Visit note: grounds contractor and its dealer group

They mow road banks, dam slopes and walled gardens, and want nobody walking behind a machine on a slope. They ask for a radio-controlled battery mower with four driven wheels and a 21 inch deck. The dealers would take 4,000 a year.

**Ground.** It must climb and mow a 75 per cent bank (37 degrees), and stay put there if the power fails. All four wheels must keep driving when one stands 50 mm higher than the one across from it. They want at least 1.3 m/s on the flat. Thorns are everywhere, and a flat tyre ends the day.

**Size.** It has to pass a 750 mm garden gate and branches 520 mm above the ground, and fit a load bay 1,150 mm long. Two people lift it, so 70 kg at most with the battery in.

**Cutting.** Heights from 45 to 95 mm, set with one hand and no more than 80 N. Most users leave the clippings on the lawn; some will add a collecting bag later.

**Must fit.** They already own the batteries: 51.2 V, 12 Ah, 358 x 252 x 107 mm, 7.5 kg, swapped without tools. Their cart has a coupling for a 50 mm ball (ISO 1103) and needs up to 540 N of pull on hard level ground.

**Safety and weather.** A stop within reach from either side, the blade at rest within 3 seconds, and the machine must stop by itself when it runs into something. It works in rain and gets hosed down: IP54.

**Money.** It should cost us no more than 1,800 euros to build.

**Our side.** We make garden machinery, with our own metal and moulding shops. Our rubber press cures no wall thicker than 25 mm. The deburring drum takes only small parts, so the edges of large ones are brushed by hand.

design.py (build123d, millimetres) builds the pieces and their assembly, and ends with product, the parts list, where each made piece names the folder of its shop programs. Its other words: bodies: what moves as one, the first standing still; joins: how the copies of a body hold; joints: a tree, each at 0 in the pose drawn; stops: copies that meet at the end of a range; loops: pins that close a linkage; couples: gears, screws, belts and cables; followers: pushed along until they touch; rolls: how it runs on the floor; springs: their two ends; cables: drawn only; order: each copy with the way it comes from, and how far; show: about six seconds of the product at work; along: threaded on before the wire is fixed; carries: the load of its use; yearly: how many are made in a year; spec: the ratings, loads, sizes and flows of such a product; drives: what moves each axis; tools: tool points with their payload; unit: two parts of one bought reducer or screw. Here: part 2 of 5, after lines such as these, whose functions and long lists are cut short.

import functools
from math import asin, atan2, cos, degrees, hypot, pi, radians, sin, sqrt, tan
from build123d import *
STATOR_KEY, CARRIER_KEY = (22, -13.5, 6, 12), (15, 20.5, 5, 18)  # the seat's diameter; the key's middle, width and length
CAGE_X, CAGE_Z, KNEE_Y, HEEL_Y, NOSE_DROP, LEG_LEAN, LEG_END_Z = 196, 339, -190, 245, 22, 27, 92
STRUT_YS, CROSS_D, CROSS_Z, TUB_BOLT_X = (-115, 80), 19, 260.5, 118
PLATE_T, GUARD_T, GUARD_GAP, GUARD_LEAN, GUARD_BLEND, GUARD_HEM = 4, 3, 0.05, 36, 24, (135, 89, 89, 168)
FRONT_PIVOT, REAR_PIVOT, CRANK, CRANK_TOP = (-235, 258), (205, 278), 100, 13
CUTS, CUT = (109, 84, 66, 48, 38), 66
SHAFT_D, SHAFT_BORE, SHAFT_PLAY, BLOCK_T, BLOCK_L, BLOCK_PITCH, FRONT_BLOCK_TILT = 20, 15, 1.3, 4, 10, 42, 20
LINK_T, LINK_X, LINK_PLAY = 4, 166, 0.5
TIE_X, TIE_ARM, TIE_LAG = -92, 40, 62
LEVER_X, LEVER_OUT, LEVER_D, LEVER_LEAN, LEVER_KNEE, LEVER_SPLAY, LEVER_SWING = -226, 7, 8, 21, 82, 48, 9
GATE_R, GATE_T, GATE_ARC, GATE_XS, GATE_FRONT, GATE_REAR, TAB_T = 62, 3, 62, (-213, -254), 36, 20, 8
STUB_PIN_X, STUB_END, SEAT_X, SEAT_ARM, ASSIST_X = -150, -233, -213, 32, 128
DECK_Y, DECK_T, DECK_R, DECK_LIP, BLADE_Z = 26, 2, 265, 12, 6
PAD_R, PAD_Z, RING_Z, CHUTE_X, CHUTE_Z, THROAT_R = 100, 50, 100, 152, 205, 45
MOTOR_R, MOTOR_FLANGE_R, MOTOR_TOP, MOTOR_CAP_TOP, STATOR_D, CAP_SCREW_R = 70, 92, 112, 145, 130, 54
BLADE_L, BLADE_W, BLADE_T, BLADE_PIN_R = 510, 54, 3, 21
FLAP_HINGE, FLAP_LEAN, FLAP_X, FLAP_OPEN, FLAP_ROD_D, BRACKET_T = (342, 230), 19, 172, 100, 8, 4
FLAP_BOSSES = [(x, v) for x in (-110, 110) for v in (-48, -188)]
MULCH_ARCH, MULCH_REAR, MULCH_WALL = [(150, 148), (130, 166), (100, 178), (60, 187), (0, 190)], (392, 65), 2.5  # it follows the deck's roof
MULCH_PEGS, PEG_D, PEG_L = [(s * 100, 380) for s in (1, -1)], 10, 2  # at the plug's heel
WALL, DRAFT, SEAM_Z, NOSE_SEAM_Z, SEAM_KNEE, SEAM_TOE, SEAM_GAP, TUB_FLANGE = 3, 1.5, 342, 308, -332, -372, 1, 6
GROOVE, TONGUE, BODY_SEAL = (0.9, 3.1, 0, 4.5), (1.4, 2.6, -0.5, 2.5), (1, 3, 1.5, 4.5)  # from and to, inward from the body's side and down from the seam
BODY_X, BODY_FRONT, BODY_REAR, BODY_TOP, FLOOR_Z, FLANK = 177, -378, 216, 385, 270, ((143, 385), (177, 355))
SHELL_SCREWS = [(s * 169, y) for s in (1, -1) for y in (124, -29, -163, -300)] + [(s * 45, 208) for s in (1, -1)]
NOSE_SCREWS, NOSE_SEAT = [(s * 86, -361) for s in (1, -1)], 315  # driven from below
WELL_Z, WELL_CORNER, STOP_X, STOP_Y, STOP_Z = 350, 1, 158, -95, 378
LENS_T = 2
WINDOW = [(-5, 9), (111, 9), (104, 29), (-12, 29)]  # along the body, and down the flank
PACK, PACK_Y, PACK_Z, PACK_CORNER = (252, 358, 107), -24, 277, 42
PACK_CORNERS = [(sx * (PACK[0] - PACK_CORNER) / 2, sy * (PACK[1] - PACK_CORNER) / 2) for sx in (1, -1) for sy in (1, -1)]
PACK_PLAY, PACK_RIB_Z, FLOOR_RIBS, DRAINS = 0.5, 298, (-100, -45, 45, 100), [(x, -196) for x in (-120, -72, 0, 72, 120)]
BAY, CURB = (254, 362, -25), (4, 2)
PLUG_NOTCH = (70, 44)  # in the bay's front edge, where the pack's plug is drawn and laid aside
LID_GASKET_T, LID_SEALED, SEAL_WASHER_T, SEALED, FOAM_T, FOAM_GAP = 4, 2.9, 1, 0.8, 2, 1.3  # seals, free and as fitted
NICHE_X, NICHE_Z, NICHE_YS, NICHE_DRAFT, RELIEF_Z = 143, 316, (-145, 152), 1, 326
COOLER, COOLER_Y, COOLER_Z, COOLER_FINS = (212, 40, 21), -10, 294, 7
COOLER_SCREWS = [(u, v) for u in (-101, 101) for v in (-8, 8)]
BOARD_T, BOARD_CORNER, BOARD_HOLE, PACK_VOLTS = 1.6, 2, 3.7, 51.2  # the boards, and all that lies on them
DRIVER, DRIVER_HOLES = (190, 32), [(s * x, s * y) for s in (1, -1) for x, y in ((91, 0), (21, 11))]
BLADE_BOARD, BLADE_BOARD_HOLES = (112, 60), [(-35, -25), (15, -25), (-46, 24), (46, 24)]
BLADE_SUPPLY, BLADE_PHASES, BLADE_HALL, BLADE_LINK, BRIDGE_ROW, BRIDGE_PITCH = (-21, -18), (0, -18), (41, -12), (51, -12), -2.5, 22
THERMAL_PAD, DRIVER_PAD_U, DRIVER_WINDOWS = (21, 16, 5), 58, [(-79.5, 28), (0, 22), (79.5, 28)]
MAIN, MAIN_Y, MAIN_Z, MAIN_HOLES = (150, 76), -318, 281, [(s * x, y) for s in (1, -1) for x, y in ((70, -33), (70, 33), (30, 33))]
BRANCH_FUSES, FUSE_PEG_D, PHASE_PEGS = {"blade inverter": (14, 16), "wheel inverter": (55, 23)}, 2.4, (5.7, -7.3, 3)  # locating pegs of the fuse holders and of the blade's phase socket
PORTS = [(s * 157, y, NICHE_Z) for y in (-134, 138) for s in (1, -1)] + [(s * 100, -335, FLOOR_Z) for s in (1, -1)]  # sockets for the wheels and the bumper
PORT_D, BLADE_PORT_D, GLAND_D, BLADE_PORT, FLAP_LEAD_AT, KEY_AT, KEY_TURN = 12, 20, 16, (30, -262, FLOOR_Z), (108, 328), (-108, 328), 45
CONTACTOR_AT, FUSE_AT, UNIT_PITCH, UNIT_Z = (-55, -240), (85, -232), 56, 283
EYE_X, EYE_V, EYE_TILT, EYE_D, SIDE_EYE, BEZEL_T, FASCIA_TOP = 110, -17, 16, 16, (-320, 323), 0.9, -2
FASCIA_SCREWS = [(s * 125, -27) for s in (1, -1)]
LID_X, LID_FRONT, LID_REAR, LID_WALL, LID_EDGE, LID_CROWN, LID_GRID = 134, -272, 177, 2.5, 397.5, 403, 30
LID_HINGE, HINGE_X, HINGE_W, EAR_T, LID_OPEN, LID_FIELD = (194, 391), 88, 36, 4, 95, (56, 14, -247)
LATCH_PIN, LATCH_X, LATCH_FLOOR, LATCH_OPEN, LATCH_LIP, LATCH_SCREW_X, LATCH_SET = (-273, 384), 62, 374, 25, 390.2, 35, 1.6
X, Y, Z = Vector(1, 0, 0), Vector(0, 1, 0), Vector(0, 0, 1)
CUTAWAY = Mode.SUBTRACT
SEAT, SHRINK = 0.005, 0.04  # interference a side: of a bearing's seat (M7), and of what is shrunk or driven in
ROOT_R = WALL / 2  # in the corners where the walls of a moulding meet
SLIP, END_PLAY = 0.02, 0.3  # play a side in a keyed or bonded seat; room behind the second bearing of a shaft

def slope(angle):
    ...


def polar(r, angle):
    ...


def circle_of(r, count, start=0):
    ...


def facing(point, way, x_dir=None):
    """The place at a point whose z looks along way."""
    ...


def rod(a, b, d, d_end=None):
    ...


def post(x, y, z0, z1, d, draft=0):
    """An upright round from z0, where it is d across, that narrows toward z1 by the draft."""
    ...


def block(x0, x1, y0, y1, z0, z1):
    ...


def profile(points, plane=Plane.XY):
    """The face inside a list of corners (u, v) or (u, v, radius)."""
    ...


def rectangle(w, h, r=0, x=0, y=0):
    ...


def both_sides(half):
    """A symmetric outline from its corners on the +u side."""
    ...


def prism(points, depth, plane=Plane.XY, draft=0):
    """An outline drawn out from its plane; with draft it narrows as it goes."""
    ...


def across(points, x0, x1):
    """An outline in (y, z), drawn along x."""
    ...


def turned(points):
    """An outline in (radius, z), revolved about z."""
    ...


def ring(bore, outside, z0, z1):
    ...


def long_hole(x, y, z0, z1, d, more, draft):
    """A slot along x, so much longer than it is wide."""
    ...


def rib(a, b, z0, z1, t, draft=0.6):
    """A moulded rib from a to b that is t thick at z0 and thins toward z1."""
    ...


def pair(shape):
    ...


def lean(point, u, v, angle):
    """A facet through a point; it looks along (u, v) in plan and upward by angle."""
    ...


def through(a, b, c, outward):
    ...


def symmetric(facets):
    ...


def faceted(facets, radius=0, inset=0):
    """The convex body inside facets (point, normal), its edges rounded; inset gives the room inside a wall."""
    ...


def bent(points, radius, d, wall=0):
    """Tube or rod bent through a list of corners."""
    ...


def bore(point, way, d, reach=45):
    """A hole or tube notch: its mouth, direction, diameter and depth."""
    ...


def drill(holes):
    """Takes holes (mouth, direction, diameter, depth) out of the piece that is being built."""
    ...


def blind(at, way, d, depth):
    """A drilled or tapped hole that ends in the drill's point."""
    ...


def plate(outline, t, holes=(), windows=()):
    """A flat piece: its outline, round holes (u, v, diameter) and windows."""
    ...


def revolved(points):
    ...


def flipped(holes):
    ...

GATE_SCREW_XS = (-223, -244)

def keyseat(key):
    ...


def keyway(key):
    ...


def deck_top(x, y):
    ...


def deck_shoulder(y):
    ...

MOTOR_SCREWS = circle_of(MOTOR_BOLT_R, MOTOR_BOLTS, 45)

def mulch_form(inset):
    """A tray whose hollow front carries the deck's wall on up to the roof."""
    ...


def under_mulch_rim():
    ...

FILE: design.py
def make_mulch_plug():
    """Shuts the chute, so that the clippings stay with the blade and fall on the lawn. Two pegs hold it in the floor; it is lifted out by its rear wall."""
    with BuildPart() as p:
        add(mulch_form(0))
        add(mulch_form(MULCH_WALL), mode=CUTAWAY)
        add(under_mulch_rim(), mode=Mode.INTERSECT)
        add([post(x, y, 0, -PEG_L, PEG_D, 3) for x, y in MULCH_PEGS])
        add([post(x, y, MULCH_WALL + 0.1, 0, PEG_D - 2 * MULCH_WALL, 3) for x, y in MULCH_PEGS], mode=CUTAWAY)
    return p.part


# ---------------------------------------------------------------- deck lift: a parallelogram of four cranks
def crank_drop(cut):
    return degrees(asin(sin(radians(CRANK_TOP)) + (CUTS[0] - cut) / CRANK))


DROP = crank_drop(CUT)
NOTCH_TURNS = [DROP - crank_drop(cut) for cut in CUTS]
LEVER_ANGLE, TIE_ANGLE = 90 - LEVER_LEAN, -DROP - TIE_LAG
SHAFT_END, LUG_X, DECK_LUG_T = CAGE_X - PLATE_T / 2 - SHAFT_PLAY, LINK_X - LINK_PLAY, LINK_T


def swung(pivot, reach, angle):
    return tuple(a + b for a, b in zip(pivot, polar(reach, angle)))


FRONT_EYE, REAR_EYE = (swung(pivot, CRANK, -DROP) for pivot in (FRONT_PIVOT, REAR_PIVOT))
TIE_EYES = [swung(pivot, TIE_ARM, TIE_ANGLE) for pivot in (FRONT_PIVOT, REAR_PIVOT)]
TIE_L, TIE_TILT = hypot(REAR_PIVOT[0] - FRONT_PIVOT[0], REAR_PIVOT[1] - FRONT_PIVOT[1]), degrees(atan2(REAR_PIVOT[1] - FRONT_PIVOT[1], REAR_PIVOT[0] - FRONT_PIVOT[0]))
SHAFT_HOLES = [bore((0, 0, STUB_PIN_X), Y, 6.1, 11)]


def make_cross_shaft():
    with BuildPart() as p:
        add(ring(SHAFT_BORE, SHAFT_D, -SHAFT_END, SHAFT_END))
        drill(SHAFT_HOLES)
    return p.part


def make_crank(eye=8.2):
    return plate([(-16, -17, 15.5), (CRANK + 11, -11, 10.4), (CRANK + 11, 11, 10.4), (-16, 17, 15.5)], LINK_T, [(0, 0, SHAFT_D + 0.3), (CRANK, 0, eye)])


def make_front_crank():
    """The side guard stands before its eye, so it carries the nut, and the screw goes in from the deck's middle."""
    return make_crank(6.6)


def saddled_arm(reach):
    """Sits on a cross shaft."""
    with BuildPart() as p:
        with BuildSketch():
            add(profile([(5, -13), (10, -13), (18, -8.5), (reach + 8.5, -8.5, 8.4), (reach + 8.5, 8.5, 8.4), (18, 8.5), (10, 13), (5, 13)]))
            with Locations((reach, 0)):
                Circle(3.3, mode=CUTAWAY)
            Circle(SHAFT_D / 2 + 0.05, mode=CUTAWAY)
        extrude(amount=LINK_T)
    return p.part


def make_tie_arm():
    return saddled_arm(TIE_ARM)


def make_spring_seat():
    return saddled_arm(SEAT_ARM)


def make_tie_rod():
    half = [(-9, 9, 8.9), (12, 9, 10), (26, 5, 10), (TIE_L - 26, 5, 10), (TIE_L - 12, 9, 10), (TIE_L + 9, 9, 8.9)]
    return plate([*((u, -v, r) for u, v, r in half), *reversed(half)], LINK_T, [(0, 0, 8.2), (TIE_L, 0, 8.2)])


def make_spring_tab():
    return plate(both_sides([(10, 0), (7, -20, 6)]), PLATE_T, [(0, -12, 5)])


def make_front_deck_lug():
    """Its foot follows the deck's shoulder."""
    def foot(y):
        r, w = hypot(LUG_X - DECK_LUG_T, y), deck_shoulder(y)
        return y, round(deck_top(LUG_X - DECK_LUG_T, y) - 0.8 * w * (1 - sqrt(1 - (max(r - DECK_R + w, 0) / w) ** 2)) + 0.14, 2)
    y, z = FRONT_EYE[0] - DECK_Y, FRONT_EYE[1] - CUT + BLADE_Z
    return plate([*(foot(u) for u in range(-182, -133, 4)), (-134, z - 16, 5), (y + 12, z + 12, 10), (y - 12, z + 12, 10), (y - 12, z - 14, 6)], DECK_LUG_T, [(y, z, 8.2)])


def channel(u0, u1, width, depth, t):
    """A U bent up from a web on z = 0, with an inside radius of one thickness."""
    w = width / 2
    return across([(-w, depth), (-w, 0, 2 * t), (w, 0, 2 * t), (w, depth), (w - t, depth), (w - t, t, t), (t - w, t, t), (t - w, depth)], u0, u1)


REAR_LUG = dict(u0=-9, u1=85, width=28, depth=LUG_X - CHUTE_X - 0.15, t=2)
REAR_LUG_FALL, REAR_LUG_HOLES = 28, [((0, 0, 0), Z, 6.6, 3)]


def make_rear_deck_lug():
    with BuildPart() as p:
        add(channel(**REAR_LUG))
        drill(REAR_LUG_HOLES)
    return p.part


LEVER_ARM = dict(u0=-SEAT_ARM - 8, u1=52, width=SHAFT_D + 4.4, depth=20, t=2)
LEVER_WEB = LEVER_OUT + LEVER_D / 2 + LEVER_ARM["t"]
LEVER_BEND_R, LEVER_THREAD = 14, 17
LEVER_TIP = Vector(LEVER_KNEE, 0, -LEVER_OUT) + Vector(cos(radians(LEVER_SPLAY)), 0, -sin(radians(LEVER_SPLAY))) * 44
LEVER_PATH = [(16, 0, -LEVER_OUT), (LEVER_KNEE, 0, -LEVER_OUT), tuple(LEVER_TIP)]
LEVER_ARM_HOLES = [bore((0, 0, LEVER_WEB), Y, 6.2, 14)]
STUB_PROFILE = [(0, STUB_END), (9, STUB_END), (10, STUB_END + 1), (10, -199), (7.45, -199), (7.45, STUB_PIN_X + 11), (6.5, STUB_PIN_X + 12), (0, STUB_PIN_X + 12)]
STUB_HOLES = [bore((0, 0, STUB_PIN_X), Y, 6.1, 8), bore((0, 0, LEVER_X), Y, 6.1, 11)]


def make_lever_arm():
    with BuildPart() as p:
        add(channel(**LEVER_ARM))
        drill(LEVER_ARM_HOLES)
    return p.part


def make_lever_rod():
    with BuildPart() as p:
        add(bent(LEVER_PATH, LEVER_BEND_R, LEVER_D))
    return p.part


def make_lever_stub():
    with BuildPart() as p:
        add(turned(STUB_PROFILE))
        drill(STUB_HOLES)
    return p.part


def make_lever_knob():
    with BuildPart() as p:
        add(turned([(4, 0), (7.5, 0, 1), (9, 16, 25), (23.5, 33, 5), (20, 43, 9), (0, 46), (0, 18), (4, 18)]))
        with PolarLocations(14, 6):
            add(prism(rectangle(8, 3.5, 1.7), 27), mode=CUTAWAY)
    return p.part


GATE_NOTCH, GATE_ROD_X = LEVER_D + 0.7, LEVER_X - LEVER_OUT
GATE_SLOT = (GATE_ROD_X - 5, GATE_ROD_X - 15)
GATE_ANGLES = [LEVER_ANGLE + turn for turn in NOTCH_TURNS]
GATE_UPRIGHT, GATE_NOTCH_X, GATE_CORNER, GATE_EDGE = -(GATE_R + GATE_T / 2) * slope(GATE_ANGLES[0] - 90), GATE_ROD_X + 4.05, 6, 9
GATE_TABS = [Pos(0, *REAR_PIVOT) * Pos(0, GATE_EDGE - GATE_FRONT, GATE_R), Pos(0, *REAR_PIVOT) * Rot(-GATE_ARC, 0, 0) * Pos(0, GATE_REAR - GATE_EDGE, GATE_R)]


def make_gate():
    """The notched plate, about the rear pivot: five cutting heights, and the slot that the lever runs in."""
    knee = lambda r: r * slope(GATE_ARC / 2)
    tail = lambda r: swung(polar(r, 90 - GATE_ARC), GATE_REAR, -GATE_ARC)
    outer, w = GATE_R + GATE_T, GATE_NOTCH / 2
    with BuildPart() as p:
        add(across([(-GATE_FRONT, GATE_R), (knee(GATE_R), GATE_R, GATE_R), tail(GATE_R), tail(outer), (knee(outer), outer, outer), (-GATE_FRONT, outer)], *reversed(GATE_XS)))
        fillet([e for e in p.edges() if abs(e.length - GATE_T) < 1e-3], GATE_CORNER)
        upright, low = GATE_UPRIGHT, GATE_ANGLES[-1]
        add(across([(upright - w, 40), (upright - w, 90), (60, 90), swung(polar(90, low), w, low - 90), swung(polar(40, low), w, low - 90)], *reversed(GATE_SLOT)), mode=CUTAWAY)
        notch = prism([(GATE_SLOT[0] - 1, -w), (GATE_NOTCH_X, -w, w - 0.1), (GATE_NOTCH_X, w, w - 0.1), (GATE_SLOT[0] - 1, w)], 20, Plane.XY.offset(GATE_R - 8))
        add([Pos(0, upright, 0) * notch, *(Rot(a - 90, 0, 0) * notch for a in GATE_ANGLES[1:])], mode=CUTAWAY)
        add([Pos(0, -REAR_PIVOT[0], -REAR_PIVOT[1]) * tab * post(x, 0, -1, 5, 6.6) for tab in GATE_TABS for x in GATE_SCREW_XS], mode=CUTAWAY)
    return p.part


def make_shaft_bearing():
    """A two-bolt plain bearing behind a link plate."""
    with BuildPart() as p:
        add(prism([(-28, -7, 6), (0, -19, 15), (28, -7, 6), (28, 7, 6), (0, 19, 15), (-28, 7, 6)], BLOCK_T, draft=1))
        add(post(0, 0, BLOCK_T, BLOCK_L, SHAFT_D + 8, 1))
        add([post(0, 0, 0, BLOCK_L, SHAFT_D + 0.45, 0.55), *(post(*b, 0, BLOCK_T, 5.6, 1) for b in circle_of(BLOCK_PITCH / 2, 2))], mode=CUTAWAY)
    return p.part


# ---------------------------------------------------------------- blade drive, in the deck's coordinates
FLANGE_T, STATOR_Z, SPREADER_T, BOARD_SEAT = 4, (64, 92), 2, MOTOR_TOP + 7
CAP_FOOT = MOTOR_TOP + SPREADER_T + FOAM_GAP
MOTOR_SEAM = PAD_Z + FLANGE_T
BASE_SPIGOT = [(STATOR_D / 2 - 0.8, MOTOR_SEAM + 4), (STATOR_D / 2 - 0.03, MOTOR_SEAM + 3), (STATOR_D / 2 - 0.03, MOTOR_SEAM), (MOTOR_FLANGE_R, MOTOR_SEAM), (MOTOR_FLANGE_R, PAD_Z)]
BASE_BORES = [(20.5, 56), (20 - SEAT, 55.5), (20 - SEAT, 42), (17, 42)]
MOTOR_BORES = [(STATOR_D / 2 + 0.7, MOTOR_SEAM), (STATOR_D / 2, MOTOR_SEAM + 1), (STATOR_D / 2, STATOR_Z[1]), (63.5, STATOR_Z[1])]
MOTOR_TOP_BORES = [(18, 96), (17.5 - SEAT, 96.5), (17.5 - SEAT, 107 + END_PLAY), (14.5, 107 + END_PLAY)]
CAP_SCREWS, MOTOR_LEAD, CAP_LEAD_Z = circle_of(CAP_SCREW_R, 4, 45), (0, -54), 127
MOTOR_BOSSES, MOTOR_STEP, MOTOR_GUSSETS = [*CAP_SCREWS, *BLADE_BOARD_HOLES], (72.5, 65), 8
MOTOR_TAPS = [((x, y, BOARD_SEAT), -Z, 3, 8.5) for x, y in MOTOR_BOSSES]


def make_motor_base(cast=False):
    """Lower end shield with the 6203 seat."""
    up = 0.5 * cast
    spigot = [(65.4, MOTOR_SEAM + 4.5), (65.6, MOTOR_SEAM + up), (MOTOR_FLANGE_R + 0.3, MOTOR_SEAM + up), (MOTOR_FLANGE_R + 0.5, PAD_Z)] if cast else BASE_SPIGOT
    bores = [(19.6, 56.5), (19.1, 42.5), (17, 42.5)] if cast else BASE_BORES
    with BuildPart() as p:
        add(turned([(25.5, PAD_Z, 1), (25, 37, 2), (12.6, 37), (12.5, 40), (16.9, 40), *reversed(bores), (25, 56 + up), (25.2, MOTOR_SEAM - 0.5), (61, MOTOR_SEAM - 0.5, 1), (61.3, MOTOR_SEAM + 4 + up), *spigot]))
        add([post(x, y, MOTOR_SEAM + 1, PAD_Z - 1, 7, 2) for x, y in MOTOR_SCREWS], mode=CUTAWAY)
    return p.part

def make_motor_housing(cast=False):
    """Holds the stator and the upper bearing (6202); the inverter sits on its top."""
    foot, roof = MOTOR_SEAM - 0.5 * cast, MOTOR_TOP - 3.5
    step, step_z = MOTOR_STEP
    gusset = rib((MOTOR_R - 2, 0), (MOTOR_FLANGE_R, 0), MOTOR_SEAM + 1, 80, 3.4, 1.5) & turned([(0, MOTOR_SEAM), (MOTOR_FLANGE_R - 1.5, MOTOR_SEAM), (MOTOR_FLANGE_R - 2, MOTOR_SEAM + FLANGE_T), (MOTOR_R - 3, 79), (0, 79)]).rotate(Axis.Z, 180)
    bores = [(64.6, foot), (63.8, STATOR_Z[1] - 0.5), (63.5, STATOR_Z[1] - 0.5)] if cast else MOTOR_BORES
    seat = [(17.1, 95.5), (16.7, 106.5), (14.5, 106.5)] if cast else MOTOR_TOP_BORES
    with BuildPart() as p:
        add(turned([(MOTOR_FLANGE_R, foot), (MOTOR_FLANGE_R - 0.2, MOTOR_SEAM + FLANGE_T, 1), (step, MOTOR_SEAM + FLANGE_T, 1.5), (step - 0.2, step_z, 1), (MOTOR_R - 0.4, step_z, 1), (MOTOR_R - 1.3, MOTOR_TOP), (0, MOTOR_TOP), (0, roof + 0.5), (14.4, roof + 0.5),
                    *reversed(seat), (21.5, seat[0][1]), (22, roof, 1.5), (63, roof, 2), *reversed(bores)]))
        with PolarLocations(0, MOTOR_GUSSETS, 180 / MOTOR_GUSSETS):
            add(gusset)
        add([post(x, y, MOTOR_TOP - 1, BOARD_SEAT, 8, 3) for x, y in MOTOR_BOSSES])
        if not cast:
            add([blind(*hole) for hole in MOTOR_TAPS], mode=CUTAWAY)
        add([post(x, y, MOTOR_SEAM + FLANGE_T + 1, foot - 1, 7, 2) for x, y in MOTOR_SCREWS], mode=CUTAWAY)
        add(post(*MOTOR_LEAD, MOTOR_TOP + 1, roof - 1, 14, 3), mode=CUTAWAY)
    return p.part


def cap_plan(inset):
    with BuildSketch(mode=Mode.PRIVATE) as plan:
        Circle(MOTOR_R - 0.5 - inset)
        add(profile(both_sides([(45.5 - inset, -30), (41 - inset, inset - 110.5, 9 - inset)])))
    return plan.sketch


def make_cap_gasket():
    """Drawn free; the cap's screws seat on bosses, which leave it 65% of its thickness."""
    with BuildPart() as p:
        with BuildSketch():
            add(cap_plan(0))
            add(cap_plan(4.5), mode=CUTAWAY)
        extrude(amount=FOAM_T)
    return p.part


def make_inverter_plate():
    """Spreads the inverter's heat into the housing, and is the floor of the cap's nose."""
    with BuildPart() as p:
        with BuildSketch():
            add(cap_plan(0))
            with Locations(MOTOR_BOSSES):
                Circle(4.2, mode=CUTAWAY)
            with Locations(MOTOR_LEAD):
                Circle(7, mode=CUTAWAY)
        extrude(amount=SPREADER_T)
    return p.part


def cap_form(inset):
    foot, top, r = CAP_FOOT - 2 * inset, MOTOR_CAP_TOP - inset, MOTOR_R - 1.3 - inset
    nose = [lean((41.5, -75, MOTOR_TOP), 70, -4, DRAFT), lean((0, -109.5, MOTOR_TOP), 0, -1, DRAFT), lean((0, 0, MOTOR_CAP_TOP - 1), 1, 0, 90), lean((0, 0, 0), 0, 1, 0), lean((0, 0, 80), 1, 0, -90)]
    with BuildPart(mode=Mode.PRIVATE) as form:
        add(turned([(0, foot), (r, foot), (r - (top - foot) * slope(DRAFT), top, 5.5 - inset), (0, top)]))
        add(faceted(symmetric(nose), 7, inset) & block(-99, 99, -150, 0, foot, 200))
        add([post(x, y, MOTOR_CAP_TOP + 1, BOARD_SEAT + 2.5 - inset, 10 + 2 * inset, 1) for x, y in CAP_SCREWS], mode=CUTAWAY)
    return form.part


CAP_LEAD_AT = facing((0, -109.5 + (CAP_LEAD_Z - MOTOR_TOP) * slope(DRAFT), CAP_LEAD_Z), lean((0, 0, 0), 0, -1, DRAFT)[1], X)


def through_wall(place, d, depth=6):
    """A hole square to a wall; the place lies on its outer face."""
    way = Plane(place).z_dir
    return place.position + way * 2, -way, d, depth + 2


CAP_HOLES = [through_wall(CAP_LEAD_AT, GLAND_D + 0.2)]


def make_motor_cap(drilled=True):
    with BuildPart() as p:
        add(cap_form(0))
        add(cap_form(2.5), mode=CUTAWAY)
        add([post(x, y, BOARD_SEAT + 3, BOARD_SEAT - 1, 3.6, 1) for x, y in CAP_SCREWS], mode=CUTAWAY)
        if drilled:
            drill(CAP_HOLES)
    return p.part


BLADE_SEAT = BLADE_Z + BLADE_T
ADAPTER_KEY, ROTOR_KEY, SPINDLE_TAP = (17, 34.5, 5, 14), (19, 78, *STATOR_KEY[2:]), 18
SPINDLE_PROFILE = [(0, BLADE_SEAT + 1), (7.8, BLADE_SEAT + 1), (8.5, BLADE_SEAT + 2), (8.5, MOTOR_SEAM), (11.5, MOTOR_SEAM), (11.5, STATOR_Z[0]), (9.5, STATOR_Z[0]), (9.5, 95.3), (9, 96), (7.5, 96), (7.5, 106.3), (6.8, 107), (0, 107)]
ADAPTER_PROFILE = [(9, BLADE_SEAT), (29.5, BLADE_SEAT), (30, BLADE_SEAT + 0.5), (30, 15.5), (29.5, 16), (14, 16), (14, 34), (12, 36), (12, 42), (9, 42), (8.52, 41.5), (8.52, BLADE_SEAT + 0.5)]


def make_blade_shaft():
    with BuildPart() as p:
        add(turned(SPINDLE_PROFILE))
        add([keyseat(ADAPTER_KEY), keyseat(ROTOR_KEY)], mode=CUTAWAY)
        add(blind((0, 0, BLADE_SEAT + 1), Z, 10, SPINDLE_TAP), mode=CUTAWAY)
    return p.part


def make_blade_adapter():
    with BuildPart() as p:
        add(turned(ADAPTER_PROFILE))
        add(keyway(ADAPTER_KEY), mode=CUTAWAY)
        add([post(x, y, 0, 17, 6) for x, y in circle_of(BLADE_PIN_R, 2)], mode=CUTAWAY)
    return p.part


FAN_R, FAN_Z, FAN_TOP = 55, 16, 30


def make_fan_disc():
    """Throws grass and twine off the shaft; it is pressed onto the adapter's knurl."""
    with BuildPart() as p:
        add(turned([(14.15, FAN_Z), (FAN_R, FAN_Z), (FAN_R - 0.1, 18.5), (16.7, 18.5, 1), (16.5, FAN_TOP), (13.96, FAN_TOP), (13.96, FAN_TOP - 3)]))
        add([rib(polar(16, a), polar(53, a), 18.4, 27, 1.8) for a in range(0, 360, 45)])
    return p.part


BLADE_EDGE, BLADE_BEVEL, BEVEL_FROM, WING, WING_LIFT, WING_R = 20, 30, 140, (168, 249, 24), 28, 8  # it turns clockwise, seen from above
BLADE_HALF = [(45, -BLADE_W / 2), (110, -BLADE_EDGE), (BLADE_L / 2 - 1, -BLADE_EDGE), (BLADE_L / 2 - 1, BLADE_EDGE), (110, BLADE_EDGE), (45, BLADE_W / 2)]
BLADE_HOLES = [(0, 0, 10.5), *((*b, 6.3) for b in circle_of(BLADE_PIN_R, 2))]
WING_ROOT = -BLADE_EDGE - 4


def make_blade():
    knee = lambda r: WING_ROOT - r * slope(WING_LIFT / 2)
    tip = lambda r: swung(swung((WING_ROOT, WING_R + BLADE_T), r, -90 - WING_LIFT), WING[2], 180 - WING_LIFT)
    outer = WING_R + BLADE_T
    wing = across([(-BLADE_EDGE, 0), (-BLADE_EDGE, BLADE_T), (knee(WING_R), BLADE_T, WING_R), tip(WING_R), tip(outer), (knee(outer), 0, outer)], *WING[:2])
    bevel = across([(BLADE_EDGE, 0), (BLADE_EDGE, 4), (BLADE_EDGE - 4 / slope(BLADE_BEVEL), 4)], BEVEL_FROM, BLADE_L)
    with BuildPart() as p:
        add(plate([*BLADE_HALF, *((-u, -v) for u, v in BLADE_HALF)], BLADE_T, BLADE_HOLES))
        with PolarLocations(0, 2):
            add(wing)
            add(bevel, mode=CUTAWAY)
        mirror(about=Plane.YZ, mode=Mode.REPLACE)
    return p.part


def make_blade_washer():
    with BuildPart() as p:
        add(ring(10.5, 60, 0, 3))
    return p.part


def make_blade_stator():
    low, high = STATOR_Z
    with BuildPart() as p:
        add(turned([(38, low), (42, low), (42, low - 5, 3), (59, low - 5, 3), (59, low), (STATOR_D / 2 - SLIP, low), (STATOR_D / 2 - SLIP, high), (59, high), (59, high + 7, 3), (42, high + 7, 3), (42, high), (38, high)]))
        with PolarLocations(38, 12):
            add(block(-2, 3.5, -1.5, 1.5, low - 1, high + 1), mode=CUTAWAY)
    return p.part


def make_blade_rotor():
    with BuildPart() as p:
        add(ring(19 - SHRINK, 75, *STATOR_Z))
        add(keyway(ROTOR_KEY), mode=CUTAWAY)
    return p.part


def make_wash_port():
    """Takes a garden hose's quick coupling; it stands here under its dust cap."""
    return revolved([(3.5, -19), (6, -19), (6, 0), (11, 0), (11, 3), (8, 3), (8, 9), (10.5, 9), (10.5, 20, 2), (0, 20), (0, 17), (3.5, 17)])


# ---------------------------------------------------------------- rear flap: origin on its hinge, y up the chute's mouth, z rearward
FLAP_SKIN = [(15, -3), (2, 34), (-23, 52), (-131, 83), (-211, 68), (-213, 10)]
FLAP_RIM = [(60, -10), (-28, -10), (-34, 5), (-155, 8), (-203, 38), (-260, 38)]
FLAP_WALL, FLAP_BOSS_W, DOOR_T, FLAP_LUG_X = 2.8, 44, 2.5, CHUTE_X + BRACKET_T + 2.2
FLAP_SENSOR_AT, FLAP_SENSOR_T, MAGNET_SEAT = (-78, -12), 8.5, 3
FLAP_MAGNETS = [(s * (CHUTE_X + 7), FLAP_SENSOR_AT[0]) for s in (1, -1)]
CLIP_X, CLIP_T, CLIP_GROOVE = CHUTE_X - 0.3, 0.7, 6  # DIN 6799, inside each bracket
FLAP_HOLES = flipped([(Vector(FLAP_X + 2, 0, 0), -X, FLAP_ROD_D + 0.2, 22)])


def flap_form(inset):
    skin = [lean((0, *a), 0, 1, degrees(atan2(a[0] - b[0], b[1] - a[1]))) for a, b in zip(FLAP_SKIN, FLAP_SKIN[1:])]
    return faceted(symmetric([*skin, lean((FLAP_X, 0, 0), 1, 0, DRAFT), lean((0, 0, -50), 1, 0, -90)]), 12, inset)


def under_flap():
    return across([*FLAP_RIM, (-260, -99), (60, -99)], -300, 300)


def make_flap(drilled=True):
    ribs = [*(rib((s * FLAP_LUG_X, -15), (s * FLAP_LUG_X, 20), 60, -7, 3.6, 0.5) for s in (1, -1)), *(rib((x, -240), (x, -20), 85, FLAP_BOSS_W + 4, 2.2, 0.5) for x in (-60, 60))]
    with BuildPart() as p:
        add(flap_form(0))
        add(flap_form(FLAP_WALL), mode=CUTAWAY)
        add([inside & flap_form(FLAP_WALL / 2) for inside in [*ribs, *(post(x, v, 85, FLAP_BOSS_W, 9, 0.6) for x, v in FLAP_BOSSES)]])
        add([post(x, v, FLAP_BOSS_W - 1, 90, 3.5, 0.5) & flap_form(FLAP_WALL) for x, v in FLAP_BOSSES], mode=CUTAWAY)
        add(under_flap(), mode=CUTAWAY)
        if drilled:
            drill(FLAP_HOLES)
    return p.part


def door_wells(inset):
    return [rod((x, v, -1 + inset / 2), (x, v, FLAP_BOSS_W - DOOR_T + inset), 15 + 2 * inset, 10 + 2 * inset) for x, v in FLAP_BOSSES]


def make_flap_door():
    """The flap's inner panel, which shuts on the rim of the chute."""
    with BuildPart() as p:
        add(prism(both_sides([(165, -20, 6), (165, -238, 10)]), DOOR_T, draft=2))
        add(door_wells(DOOR_T))
        add([post(x, v, 1, MAGNET_SEAT + DOOR_T, 11.6, 2) for x, v in FLAP_MAGNETS])
        add([*door_wells(0), *(post(x, v, -1, z, d, 1) for x, v in FLAP_MAGNETS for z, d in ((MAGNET_SEAT, 8.4), (MAGNET_SEAT + DOOR_T, 3.5)))], mode=CUTAWAY)
        add([post(x, v, FLAP_BOSS_W - 4, FLAP_BOSS_W + 1, 4.7, 1) for x, v in FLAP_BOSSES], mode=CUTAWAY)
    return p.part


FLAP_SENSOR_SCREWS = [(FLAP_SENSOR_AT[0] + v, FLAP_SENSOR_AT[1]) for v in (-11, 11)]


def make_flap_bracket():
    """Its front edge stops the open flap."""
    edge = -FLAP_OPEN - 34.6
    outline = [(9, 9, 8.5), (-14, 9, 4), (-20, -2), (-128, -2, 3), (-128, -20, 6), (-60, -28), (*polar(36, edge), 3), (*polar(12.6, edge), 2), (9, -9, 8)]
    return plate(outline, BRACKET_T, [(0, 0, FLAP_ROD_D + 0.3), *((*s, 3) for s in FLAP_SENSOR_SCREWS)])


def make_flap_rod():
    with BuildPart() as p:
        add(post(0, 0, -FLAP_X, FLAP_X, FLAP_ROD_D))
        chamfer(p.edges().filter_by(GeomType.CIRCLE), 0.5)
        add([ring(CLIP_GROOVE, 10, s * CLIP_X, s * (CLIP_X - CLIP_T - 0.05)) for s in (1, -1)], mode=CUTAWAY)
    return p.part


def make_flap_magnet():
    """Pot magnet with its M3 stud."""
    return revolved([(0, -4.5), (4, -4.5), (4, 0), (1.5, 0), (1.5, 7), (0, 7)])


FLAP_SPRING_X, FLAP_SPRING_L = 75, 32  # the fixed legs bear on the flat of the chute's roof
FLAP_SPRING_TIPS = [Vector(FLAP_SPRING_L / 2 - 1, -46, DOOR_T + 0.8), Vector(1 - FLAP_SPRING_L / 2, *swung(polar(CHUTE_Z + 0.85 - FLAP_HINGE[1], FLAP_LEAN), 28, FLAP_LEAN - 90))]
FLAP_SPRING_LEGS = [(-120, (-18, DOOR_T + 1.5)), (135, (-19.5, -11.5))]  # the angle at which each leaves the coil, and its knee


def make_flap_spring():
    """The opening flap winds it up; the fixed leg is cranked under the sweep of the flap's top edge."""
    with BuildPart() as p:
        add(facing((0, 0, 0), X) * ring(8.6, 11.8, -FLAP_SPRING_L / 2, FLAP_SPRING_L / 2))
        add([bent([(tip.X, *polar(5.4, start)), (tip.X, *knee), tip], 3, 1.6) for tip, (start, knee) in zip(FLAP_SPRING_TIPS, FLAP_SPRING_LEGS)])
    return p.part


def make_flap_sensor():
    return plate(rectangle(32, 14, 3), FLAP_SENSOR_T, [(v, 0, 3.3) for v in (-11, 11)])


# ---------------------------------------------------------------- body: a tub and an upper shell, parted along the seam
BODY_PLAN = [(0, BODY_FRONT, NOSE_SEAM_Z), (141, BODY_FRONT, NOSE_SEAM_Z), (BODY_X, -334, SEAM_Z), (BODY_X, 190, SEAM_Z), (140, BODY_REAR, SEAM_Z), (0, BODY_REAR, SEAM_Z)]
BONNET = [(-270, BODY_TOP), (-358, 350), (-377, 319)]


def under_seam(down=0):
    return across([(-500, NOSE_SEAM_Z - down), (SEAM_TOE, NOSE_SEAM_Z - down), (SEAM_KNEE, SEAM_Z - down), (400, SEAM_Z - down), (400, 150), (-500, 150)], -300, 300)


def body_sides(draft, inward=0):
    """Facets through the seam, which lean in above it by the draft."""
    outs = [Vector(b[1] - a[1], a[0] - b[0]).normalized() for a, b in zip(BODY_PLAN, BODY_PLAN[1:])]
    sides = [through(a, b, Vector(a) + Z - out * slope(draft), out) for a, b, out in zip(BODY_PLAN, BODY_PLAN[1:], outs)]
    return [(point - normal * inward, normal) for point, normal in sides]


@functools.cache
def seam_strip(outer, inner, top, bottom, inner_draft=DRAFT):
    """Runs round the body, and narrows downward."""
    hull = lambda inset, draft: faceted(symmetric([lean((0, 0, 295), 1, 0, -90), lean((0, 0, 350), 1, 0, 90), *body_sides(draft)]), 5, inset)
    return ((hull(outer, -DRAFT) - hull(inner, inner_draft)) & under_seam(top)) - under_seam(bottom)


def sloped(a, b):
    """The facet that runs across the machine through two points (y, z), looking up and forward."""
    return through((0, *a), (1, *a), (0, *b), (0, -1, 1))


FLANK_FACET = through((FLANK[0][0], 0, FLANK[0][1]), (FLANK[0][0], 1, FLANK[0][1]), (FLANK[1][0], 0, FLANK[1][1]), X)


def flank_plane(side):
    """On the flank: x runs rearward on the left and forward on the right, y up the slope."""
    point, normal = FLANK_FACET
    return Plane(origin=(side * point.X, 0, point.Z), x_dir=(0, side, 0), z_dir=(side * normal.X, 0, normal.Z))


@functools.cache
def shell_form(inset):
    """The outside, or the room inside a wall; the corners that are hollow in the moulding are rounded."""
    skin = [lean((0, 0, BODY_TOP), 1, 0, 90), lean((0, 0, 280), 1, 0, -90), FLANK_FACET, sloped(*BONNET[:2]), sloped(*BONNET[1:]), through((143, -358, 350), (BODY_X, -333, 352), (141, -377, 319), X), *body_sides(DRAFT)]
    pad = [lean((0, 0, STOP_Z), 0, 1, 90), lean((0, 0, 345), 0, 1, -90), lean((135, 0, 0), -1, 0, 0), lean((174.6, 0, STOP_Z), 1, 0, 3),
           lean((170, STOP_Y + 21, STOP_Z), 0.4, 1, 24), lean((170, STOP_Y - 21, STOP_Z), 0.4, -1, 24)]
    pocket = [lean((0, 0, LATCH_FLOOR), 0, 1, -90), lean((0, 0, 420), 0, 1, 90), lean((0, -330, 0), 0, -1, 0), lean((0, -264, LATCH_FLOOR), 0, 1, -3), lean((LATCH_X + 3, 0, LATCH_FLOOR), 1, 0, -30)]
    with BuildPart(mode=Mode.PRIVATE) as form:
        add(faceted(symmetric(skin), 5, inset))
        add(pair(faceted(pad, 3.5, inset)))
        if not inset:
            fillet(form.edges(Select.NEW), ROOT_R)
        add(prism(bay_outline(CURB[0] - inset), CURB[1] + 0.5, Plane.XY.offset(BODY_TOP - 0.5 - inset), 2))
        add([faceted(symmetric(pocket), ROOT_R, -inset), *pair(rod((STOP_X, STOP_Y, STOP_Z - inset), (STOP_X, STOP_Y, 395), 31 + 2 * inset, 34 + 2 * inset))], mode=CUTAWAY)
        if inset == WALL:
            fillet(form.edges(Select.NEW), ROOT_R)
        with Locations(SHELL_SCREWS):
            add(turned([(0, WELL_Z - inset), (5.5 + inset, WELL_Z - inset, WELL_CORNER + inset), (7 + inset, 395), (0, 395)]), mode=CUTAWAY)
        if inset == WALL:
            fillet(form.edges(Select.NEW), WELL_CORNER)
    return form.part


def window_corners(grow=0):
    (u0, v0), (u1, v1) = WINDOW[0], WINDOW[2]
    return [(u + (grow if u > (u0 + u1) / 2 else -grow), -v - (grow if v > (v0 + v1) / 2 else -grow), 2 + grow) for u, v in WINDOW]


def bay_outline(grow):
    w, length, y = BAY
    side, front, rear, notch = w / 2 + grow, y - length / 2 - grow, y + length / 2 + grow, PLUG_NOTCH[0] / 2 + grow
    return both_sides([(notch, front - PLUG_NOTCH[1], 6 + grow), (notch, front, 12 - grow), (side, front, 6 + grow), (side, rear, 6 + grow)])


def shell_openings():
    """Battery bay, status windows, stop buttons, screws, and the slots in which the latch is set to the shut lid: all formed along the pull."""
    window = Solid.extrude(profile(window_corners(), flank_plane(1)).moved(Pos(0, 0, 3)), Vector(0, 0, -10))
    bay = prism(bay_outline(0), -8, Plane.XY.offset(BODY_TOP + CURB[1] + 0.1), 2)
    return [bay, *pair(window), *pair(post(STOP_X, STOP_Y, STOP_Z + 1, STOP_Z - 4, 22.5, 1)), *(post(x, y, WELL_Z + 1, WELL_Z - 4, 4.8, 1) for x, y in SHELL_SCREWS),
            *pair(Pos(LATCH_SCREW_X, LATCH_PIN[0] - 1) * Rot(0, 0, 90) * long_hole(0, 0, LATCH_FLOOR + 1, LATCH_FLOOR - 4, 3.9, LATCH_SET, 1))]


def nose_seam():
    """The outline of the accessory panel in the nose, and its three notches; it is moulded in one with the shell."""
    low, high = -371, -308
    outline = lambda g: both_sides([(100 + g, low - g, 4 + g), (109 + g, -358, 4 + g), (109 + g, high + g, 4 + g)])
    notches = [*pair(block(32.2, 33.8, low, low + 2.5, 300, 390)), block(-4, 4, high - 2.2, high, 300, 390)]
    return (prism(outline(0.5), 90, Plane.XY.offset(300)) - prism(outline(-0.5), 90, Plane.XY.offset(300)) + notches) - shell_form(0.6)


HINGE_XS = [s * HINGE_X for s in (1, -1)]
HINGE_PIN_D, HINGE_PIN_L = 4, HINGE_W + 2 * EAR_T + 1


def hinge_holes(d):
    return flipped([(Vector(HINGE_X + HINGE_PIN_L / 2 + 2, *LID_HINGE), -X, d, HINGE_PIN_L + 4)])


@functools.cache
def make_upper_shell(drilled=True):
    y, z = LID_HINGE
    ear = across([(y - 8, BODY_TOP - 1), (y + 8, BODY_TOP - 1), (y + 4.5, z + 5, 4), (y - 4.5, z + 5, 4)], -9, 9) & rib((0, y - 12), (0, y + 12), BODY_TOP - 1, z + 6, EAR_T)
    with BuildPart() as p:
        add(shell_form(0))
        add(shell_form(WALL), mode=CUTAWAY)
        add(under_seam(), mode=CUTAWAY)
        add([seam_strip(*TONGUE), *(post(*at, 352, NOSE_SEAT + WALL, 9.4, 0.6) & shell_form(WALL / 2) for at in NOSE_SCREWS)])
        add([post(*at, NOSE_SEAT, 352, 3.6, 0.5) & shell_form(WALL) for at in NOSE_SCREWS], mode=CUTAWAY)
        add(shell_openings(), mode=CUTAWAY)
        add(nose_seam(), mode=CUTAWAY)
        with Locations([(x + s * (HINGE_W + EAR_T + 0.8) / 2, 0) for x in HINGE_XS for s in (1, -1)]):
            add(ear)
        if drilled:
            drill(hinge_holes(HINGE_PIN_D - 0.1))
    return p.part


def make_status_lens():
    return plate(window_corners(3.5), LENS_T)


TUB_SIDES = body_sides(-DRAFT, 1)


def on_tub(side, point):
    """The place on an outer side of the tub that lies level with a point, looking outward."""
    origin, normal = TUB_SIDES[side]
    normal = Vector(normal.X * (1 if point[0] >= 0 else -1), normal.Y, normal.Z)
    origin = Vector(origin.X * (1 if point[0] >= 0 else -1), origin.Y, origin.Z)
    level = Vector(normal.X, normal.Y).normalized()
    return facing(Vector(point) + level * ((origin - Vector(point)).dot(normal) / level.dot(normal)), normal, Z.cross(normal))


@functools.cache
def tub_hull(inset):
    skin = [lean((0, 0, FLOOR_Z), 1, 0, -90), lean((0, 0, 400), 1, 0, 90), through((175, 0, 306), (175, 1, 306), (150, 0, FLOOR_Z), X), through((0, 166, FLOOR_Z), (1, 166, FLOOR_Z), (0, 214, 318), Y), *TUB_SIDES]
    return faceted(symmetric(skin), 5, inset)


@functools.cache
def tub_form(inset):
    """The outside, or the room inside a wall, with a niche for each cooler and a relief under each screw; the corners that are hollow in the moulding are rounded."""
    niche = [lean((0, 0, NICHE_Z), 0, 1, 90), lean((0, 0, 200), 0, 1, -90), lean((250, 0, 0), 1, 0, 0), lean((NICHE_X, 0, NICHE_Z), -1, 0, NICHE_DRAFT),
             lean((0, NICHE_YS[0], NICHE_Z), 0, -1, 3), lean((0, NICHE_YS[1], NICHE_Z), 0, 1, 3)]
    reliefs = [prism(rectangle(*((11 + 2 * inset, 40 + 2 * inset) if y > NICHE_YS[1] else (40 + 2 * inset, 11 + 2 * inset)), 4 + inset), -80, Plane((x, y + 14.5, RELIEF_Z + inset) if y > NICHE_YS[1] else (x + 14.5 * x / abs(x), y, RELIEF_Z + inset)), -1)
               for x, y in SHELL_SCREWS]
    with BuildPart(mode=Mode.PRIVATE) as form:
        add(tub_hull(inset))
        add([*pair(faceted(niche, ROOT_R, -inset)), *reliefs], mode=CUTAWAY)
        if inset == WALL:
            fillet(form.edges(Select.NEW), ROOT_R)
    return form.part


FASCIA_AT = on_tub(0, (0, BODY_FRONT, NOSE_SEAM_Z))
BEZELS = [on_tub(2, (s * BODY_X, *SIDE_EYE)) for s in (1, -1)]
SIDE_EYES = [at * Pos(0, 0, BEZEL_T) for at in BEZELS]
FLAP_LEAD, KEY_SWITCH_AT = (on_tub(4, (x, BODY_REAR, z)) for x, z in (FLAP_LEAD_AT, KEY_AT))
NICHES = [facing((s * (NICHE_X - (NICHE_Z - COOLER_Z) * slope(NICHE_DRAFT)), COOLER_Y, COOLER_Z), lean((0, 0, 0), s, 0, -NICHE_DRAFT)[1], (0, s, 0)) for s in (1, -1)]
COOLERS = [at * Pos(0, 0, FOAM_GAP) for at in NICHES]
TUB_HOLES = [*(through_wall(FASCIA_AT * Pos(s * EYE_X, EYE_V - 2.5), 20) for s in (1, -1)), *(through_wall(FASCIA_AT * Pos(*at), 3.2) for at in FASCIA_SCREWS), *(through_wall(at, EYE_D) for at in SIDE_EYES),
             *(through_wall(at, PORT_D + 0.2) for at in (FLAP_LEAD, KEY_SWITCH_AT)), *(through_wall(at * Pos(*s), 4.5) for at in NICHES for s in COOLER_SCREWS), *(through_wall(at * Pos(u, 0), d) for at in NICHES for u, d in DRIVER_WINDOWS)]
TUB_BOLTS = [(s * TUB_BOLT_X, y) for s in (1, -1) for y in STRUT_YS]
UNIT_SCREWS = [(x + s * UNIT_PITCH / 2, y) for x, y in (CONTACTOR_AT, FUSE_AT) for s in (1, -1)]
MAIN_SCREWS = [(x, MAIN_Y + y) for x, y in MAIN_HOLES]


def pack_ribs():
    """The pack lies on four ribs, and its corner blocks stand between six more and a dam, which keeps the drained bay from the boards in the nose."""
    root, side, front, rear, t = FLOOR_Z + 1, PACK[0] / 2 + PACK_PLAY, PACK_Y - PACK[1] / 2 - PACK_PLAY, PACK_Y + PACK[1] / 2 + PACK_PLAY, 2.2
    dam = front - t / 2
    lines = [((-BODY_X, dam), (BODY_X, dam)), *(((x, front - 12), (x, dam)) for x in (-112, 15, 112)), *(((x, rear), (x, BODY_REAR)) for x, y in PACK_CORNERS if y > 0),
             *(((side * x / abs(x), PACK_Y + y), (BODY_X * x / abs(x), PACK_Y + y)) for x, y in PACK_CORNERS)]
    return [*(rib((x, dam), (x, rear - 4), root, PACK_Z, 2) for x in FLOOR_RIBS), *(rib(a, b, root, PACK_RIB_Z, t) & tub_form(WALL / 2) for a, b in lines)]


def nose_wells(inset):
    return [post(x, y, FLOOR_Z - 1 + 2 * inset / WALL, NOSE_SEAT + inset, 12 + 2 * inset, 1) for x, y in NOSE_SCREWS]


@functools.cache
def make_tub(drilled=True):
    floor, root, seat = FLOOR_Z + WALL, FLOOR_Z + 1, WELL_Z - WALL
    pillars = [Pos(*at) * turned([(0, RELIEF_Z + 1), (4.6, RELIEF_Z + 1), (4.4, seat - 0.5), (3.9, seat), (0, seat)]) for at in SHELL_SCREWS]
    bezel = prism(both_sides([(10.5, -12.5, 2), (12, 15)]), BEZEL_T + 1, Plane.XY.offset(-1))
    holes = [*((*at, PORT_D) for at in PORTS), (*BLADE_PORT, BLADE_PORT_D), *((*at, FLOOR_Z, 5.3) for at in TUB_BOLTS), *((*at, FLOOR_Z, 3.6) for at in DRAINS), *((*at, NOSE_SEAT, 4.4) for at in NOSE_SCREWS)]
    with BuildPart() as p:
        add(tub_form(0))
        add(tub_form(WALL), mode=CUTAWAY)
        add(under_seam(SEAM_GAP), mode=Mode.INTERSECT)
        add([seam_strip(0, WALL, SEAM_GAP, TUB_FLANGE), *(at * bezel for at in BEZELS)])
        add([*pillars, *nose_wells(WALL), *pack_ribs(), *(post(x, y, root, MAIN_Z, 7.4, 1) for x, y in MAIN_SCREWS), *(post(x, y, root, UNIT_Z, 7.4, 1) for x, y in UNIT_SCREWS)])
        add([seam_strip(*GROOVE), *nose_wells(0), *(post(x, y, WELL_Z, RELIEF_Z + WALL, 3.5, 0.5) for x, y in SHELL_SCREWS)], mode=CUTAWAY)
        add([post(x, y, UNIT_Z + 1, floor - 0.5, 2.9, 0.5) for x, y in [*MAIN_SCREWS, *UNIT_SCREWS]], mode=CUTAWAY)
        add([post(x, y, z + 4, z - 1, d + 0.4, 1) for x, y, z, d in holes], mode=CUTAWAY)
        if drilled:
            drill(TUB_HOLES)
    return p.part


def make_body_gasket():
    """Lies in the tub's groove and is drawn free; the shell's tongue presses it by a third."""
    with BuildPart() as p:
        add(seam_strip(*BODY_SEAL))
    return p.part


EYE_AT = [Pos(s * EYE_X, EYE_V, 8) * Rot(-EYE_TILT, 0, 0) for s in (1, -1)]
FASCIA_HOLES = [through_wall(at, EYE_D, 3.5) for at in EYE_AT]

def fascia_form(inset, radius=0):
    """Two sensor pods, and the bar between them."""
    ends = [lean((0, -34, 0), 0, -1, 4), lean((0, 0, -9), 0, 1, -90)]
    pod = [*ends, lean((0, FASCIA_TOP, 0), 0, 1, 4), lean((133, 0, 0), 1, 0, 8), lean((0, EYE_V, 8), 0, 1, 90 - EYE_TILT), lean((92, EYE_V, 8), -1, 0.5, 62), lean((88, FASCIA_TOP, 0), -1, 0.65, 8)]
    bar = [lean((0, -33, 0), 0, -1, 4), ends[1], lean((0, -12, 0), 0, 1, 15), lean((0, -23, 8), 0, 1, 80), lean((96, 0, 0), 1, 0, 0)]
    with BuildPart(mode=Mode.PRIVATE) as form:
        add(pair(faceted(pod, radius, inset)))
        add(faceted(symmetric(bar), radius, inset))
    return form.part


def flange_room():
    return block(-200, 200, -TUB_FLANGE - 0.2, 50, -1, 1.2)


def make_fascia(drilled=True):
    with BuildPart() as p:
        add(fascia_form(0))
        add(fascia_form(2, 3), mode=CUTAWAY)
        add([post(u, v, 12, 0, 6.4, 1) & fascia_form(1) for u, v in FASCIA_SCREWS])
        add([flange_room(), *(post(u, v, -1, 8.6, 2.4, 0.6) for u, v in FASCIA_SCREWS)], mode=CUTAWAY)
        split(bisect_by=Plane.XY)
        if drilled:
            drill(FASCIA_HOLES)
    return p.part


def make_ultrasonic_sensor():
    return revolved([(0, -15), (EYE_D / 2 - 0.1, -15), (EYE_D / 2 - 0.1, 0), (10.5, 0), (10, 1.6), (8, 1.6), (8, 0.8), (6, 0.8), (6, 1.4), (0, 1.4)])


DRIVER_SEAT, COOLER_KNEE, FIN_H, FIN_PITCH = COOLER[2] - 7.5, 13, 7, 5.4
DRIVER_SCREWS = [(u, -v) for u, v in DRIVER_HOLES]
COOLER_TAPS = [*(((u, v, -FOAM_GAP), Z, 4, 12) for u, v in COOLER_SCREWS), *(((u, v, DRIVER_SEAT), Z, 3, 6) for u, v in DRIVER_SCREWS)]


def cooler_form(inset):
    length, height, depth = COOLER
    return prism(rectangle(length - 2 * inset, height - 2 * inset, 5 - inset), depth - inset, draft=2) & faceted(symmetric([lean((length / 2, 0, COOLER_KNEE), 1, 0, 52)]), 0, inset)


def make_cooler(cast=False):
    """The finned housing of one side's wheel inverter; its ends slope, and it is open toward the tub's wall."""
    length, height, depth = COOLER
    ramps = faceted(symmetric([lean((length / 2 - 3, 0, COOLER_KNEE + 4), 1, 0, 48)]))
    with BuildPart() as p:
        add(cooler_form(0))
        add([rib((3 - length / 2, v), (length / 2 - 3, v), COOLER_KNEE, depth + FIN_H, 2.6, 2) & ramps for v in ((k - (COOLER_FINS - 1) / 2) * FIN_PITCH for k in range(COOLER_FINS))])
        add(cooler_form(2.5), mode=CUTAWAY)
        add([post(u, v, depth - 2, 0, 8.4, 1) & cooler_form(0.5) for u, v in COOLER_SCREWS])
        add([post(u, v, 0, -FOAM_GAP, 6.6, 3) for u, v in COOLER_SCREWS])
        add([post(u, v, depth - 2, DRIVER_SEAT, 7, 3) for u, v in DRIVER_SCREWS])
        if not cast:
            add([blind(*hole) for hole in COOLER_TAPS], mode=CUTAWAY)
    return p.part


def make_cooler_gasket():
    """Drawn free; collars round the cooler's screws leave it 65% of its thickness."""
    length, height, depth = COOLER
    window = rectangle(length - 22, height - 8, 3)
    return plate(rectangle(length + 2, height + 2, 6), FOAM_T, [(u, v, 6.6) for u, v in COOLER_SCREWS], [window])


def bare_board(size, holes, pegs=()):
    return plate(rectangle(*size, BOARD_CORNER), BOARD_T, [*((*at, BOARD_HOLE) for at in holes), *pegs])


def make_inverter_board():
    return bare_board(DRIVER, DRIVER_HOLES)


def make_blade_board():
    (x, y), (u, v, d) = BLADE_PHASES, PHASE_PEGS
    return bare_board(BLADE_BOARD, BLADE_BOARD_HOLES, [(x + s * u, y + v, d) for s in (1, -1)])


def make_main_board():
    blade, (x, y) = BRANCH_FUSES.values()
    return bare_board(MAIN, MAIN_HOLES, [(*at, FUSE_PEG_D) for at in (blade, (x, y), (-x, y))])


def make_thermal_pad():
    with BuildPart() as p:
        Box(*THERMAL_PAD, align=(Align.CENTER, Align.CENTER, Align.MIN))
    return p.part


# ---------------------------------------------------------------- battery lid and its latch
LID_WAIST = [(-258, 126), (-190, 64), (20, 64), (118, 128)]  # the raised middle, as (y, half width)


@functools.cache
def lid_form(inset, radius=0):
    low = LID_EDGE - 2.5
    crown = [lean((0, 0, LID_CROWN), 1, 0, 90), lean((0, 0, 360), 1, 0, -90), through((60, 0, LID_CROWN), (60, 1, LID_CROWN), (LID_X, 0, LID_EDGE), Z), sloped((-185, LID_CROWN), (LID_FRONT, low)),
             through((0, 60, LID_CROWN), (1, 60, LID_CROWN), (0, LID_REAR, LID_EDGE), Z), lean((LID_X, 0, BODY_TOP), 1, 0, 1), lean((0, LID_FRONT, BODY_TOP), 0, -1, 1), lean((0, LID_REAR, BODY_TOP), 0, 1, 1),
             lean((LID_X - 4, LID_FRONT, BODY_TOP), 1, -1, 1), lean((LID_X - 4, LID_REAR, BODY_TOP), 1, 1, 1)]
    scoop = [lean((0, 0, low), 0, 1, -90), lean((0, 0, 412), 0, 1, 90), lean((170, 0, 0), 1, 0, 0), *(lean((a[1], a[0], LID_CROWN), a[0] - b[0], b[1] - a[1], -54) for a, b in zip(LID_WAIST, LID_WAIST[1:]))]
    mouth = [lean((0, -300, 0), 0, -1, 0), lean((0, 0, 420), 0, 1, 90), lean((LATCH_X + 4, -266, BODY_TOP), 1, 1, -1)]
    tail = [lean((0, 210, 0), 0, 1, 0), lean((0, 0, 420), 0, 1, 90), lean((0, 0, 340), 0, 1, -90), lean((0, 164, BODY_TOP), 0, -1, -1), lean((45, 164, BODY_TOP), 1, -1, -1)]
    with BuildPart(mode=Mode.PRIVATE) as form:
        add(faceted(symmetric(crown), radius, inset))
        add(pair(faceted(scoop, 0, -inset)), mode=CUTAWAY)
        add(faceted(symmetric([*mouth, lean((0, 0, 340), 0, 1, -90), lean((0, -266, BODY_TOP), 0, 1, -1)]), 0, -inset), mode=CUTAWAY)
        add(faceted(symmetric([*mouth[:2], lean((0, 0, LATCH_LIP), 0, 1, -90), lean((0, -259, LATCH_LIP), 0, 1, -5), lean((LATCH_X + 3, 0, LATCH_LIP), 1, 0, -5)]), ROOT_R, -inset), mode=CUTAWAY)
        add(faceted(symmetric(tail), 0, -inset), mode=CUTAWAY)
    return form.part


CATCH = [(7.2, 8.05), (9.5, 6.2)]  # from the latch's pin: the flank that holds the lid looks straight at the pin, so that a pull can't open it
KNUCKLE_TOP = LID_HINGE[1] + 6.5
KNUCKLE_END = LID_HINGE[0] + (LID_HINGE[1] - BODY_TOP + 6.5 * cos(radians(LID_OPEN))) / sin(radians(LID_OPEN))  # meets the shell when the lid is open


@functools.cache
def make_lid(drilled=True):
    y, z = LID_HINGE
    roof = KNUCKLE_TOP - LID_WALL
    knuckle = across([(LID_REAR - 1, z - 5), (y + 4, z - 5, 3), (y + 5, roof + 0.5), (LID_REAR - 1, roof + 0.5)], -HINGE_W, HINGE_W) & rib((0, LID_REAR - 5), (0, y + 9), roof + 0.5, z - 6, HINGE_W - 0.2)
    hollow = faceted([lean((0, 0, roof), 0, 1, 90), lean((0, 0, BODY_TOP - 5), 0, 1, -90), lean((0, LID_REAR + 0.3, BODY_TOP), 0, -1, 0.6), lean((0, y + 15, 0), 0, 1, 0),
                      lean((1.5, 0, roof), -1, 0, 0.6), lean((HINGE_W / 2 - 3.1, 0, roof), 1, 0, 0.6)], ROOT_R)
    cell = prism(rectangle(LID_GRID - 1.2, LID_GRID - 1.2), 24, Plane.XY.offset(BODY_TOP - 2), 0.6)
    seal = Plane.XY.offset(BODY_TOP + CURB[1] + LID_SEALED)
    over_seal = prism(bay_outline(CURB[0] + 1.6), CURB[1] + LID_GASKET_T + 1.4, Plane.XY.offset(BODY_TOP - 1), 1) - prism(bay_outline(-1), 20, Plane.XY.offset(BODY_TOP - 2))
    webs = lid_form(LID_WALL / 2).cut(lid_form(LID_WALL + 1.8), over_seal, *(Pos(i * LID_GRID, (j + 0.2) * LID_GRID) * cell for i in range(-4, 5) for j in range(-9, 7)))
    width, length, middle = LID_FIELD
    with BuildPart() as p:
        add(lid_form(0))
        add(lid_form(LID_WALL, LID_WALL + ROOT_R), mode=CUTAWAY)
        add(prism(rectangle(width, length, 2, 0, middle), 20, Plane.XY.offset(BODY_TOP)) - lid_form(0.5), mode=CUTAWAY)
        add(webs)
        add([rib((x - 9, PACK_Y + y), (x + 9, PACK_Y + y), LID_CROWN, BODY_TOP, 2) & lid_form(LID_WALL / 2) for x, y in PACK_CORNERS])  # they keep the pack down
        add((prism(bay_outline(3), 22, seal, -0.5) - prism(bay_outline(1.2), 22, seal, 0.5)) & lid_form(LID_WALL / 2))
        add(Pos(0, *LATCH_PIN) * across([*CATCH, (CATCH[1][0], 5), (CATCH[0][0] - 0.05, 5)], -LATCH_X, LATCH_X))
        split(bisect_by=Plane.XY.offset(BODY_TOP))
        with Locations([(x, 0) for x in HINGE_XS]):
            add(block(-HINGE_W / 2, HINGE_W / 2, LID_REAR - 2, KNUCKLE_END, roof, KNUCKLE_TOP))
            add(knuckle - pair(hollow))
        if drilled:
            drill(hinge_holes(HINGE_PIN_D + 0.2))
    return p.part


def make_lid_gasket():
    """Stands on the bay's curb. The rib inside the lid presses it 1.1 in, with 0.02 N a mm; it is drawn free and without its hollow."""
    return plate(bay_outline(CURB[0]), LID_GASKET_T, windows=[bay_outline(0)])


LATCH_FRONT, LATCH_HOOK, LATCH_SPRING_Y = -14, 9, -5.5  # from the latch's pin
LATCH_PIN_D, CLAW_HEEL, CLAW_TIP = 3, (8.85, 7), (9.4, 7)
CLAW_BACK = (8.6, 9.6, 12.5)  # the lead-in is rounded, and steepest at the tip
LATCH_FOOT = (LATCH_FLOOR - LATCH_PIN[1] - LATCH_FRONT * sin(radians(LATCH_OPEN))) / cos(radians(LATCH_OPEN)) + 0.08
LATCH_HOLES = flipped([(Vector(LATCH_X + 1, 0, 0), -X, LATCH_PIN_D - 0.1, 6)])


def latch_form(inset, radius=0):
    skin = [lean((0, 0, LATCH_HOOK + 2.5), 0, 1, 90), lean((0, 0, -20), 0, 1, -90), lean((0, LATCH_FRONT, LATCH_FOOT), 0, -1, DRAFT), lean((0, 30, 0), 0, 1, 0), lean((LATCH_X, 0, LATCH_FOOT), 1, 0, DRAFT),
            lean((LATCH_X - 3.5, 0, LATCH_HOOK + 2.5), 1, 0, 50)]
    return faceted(symmetric(skin), radius, inset)
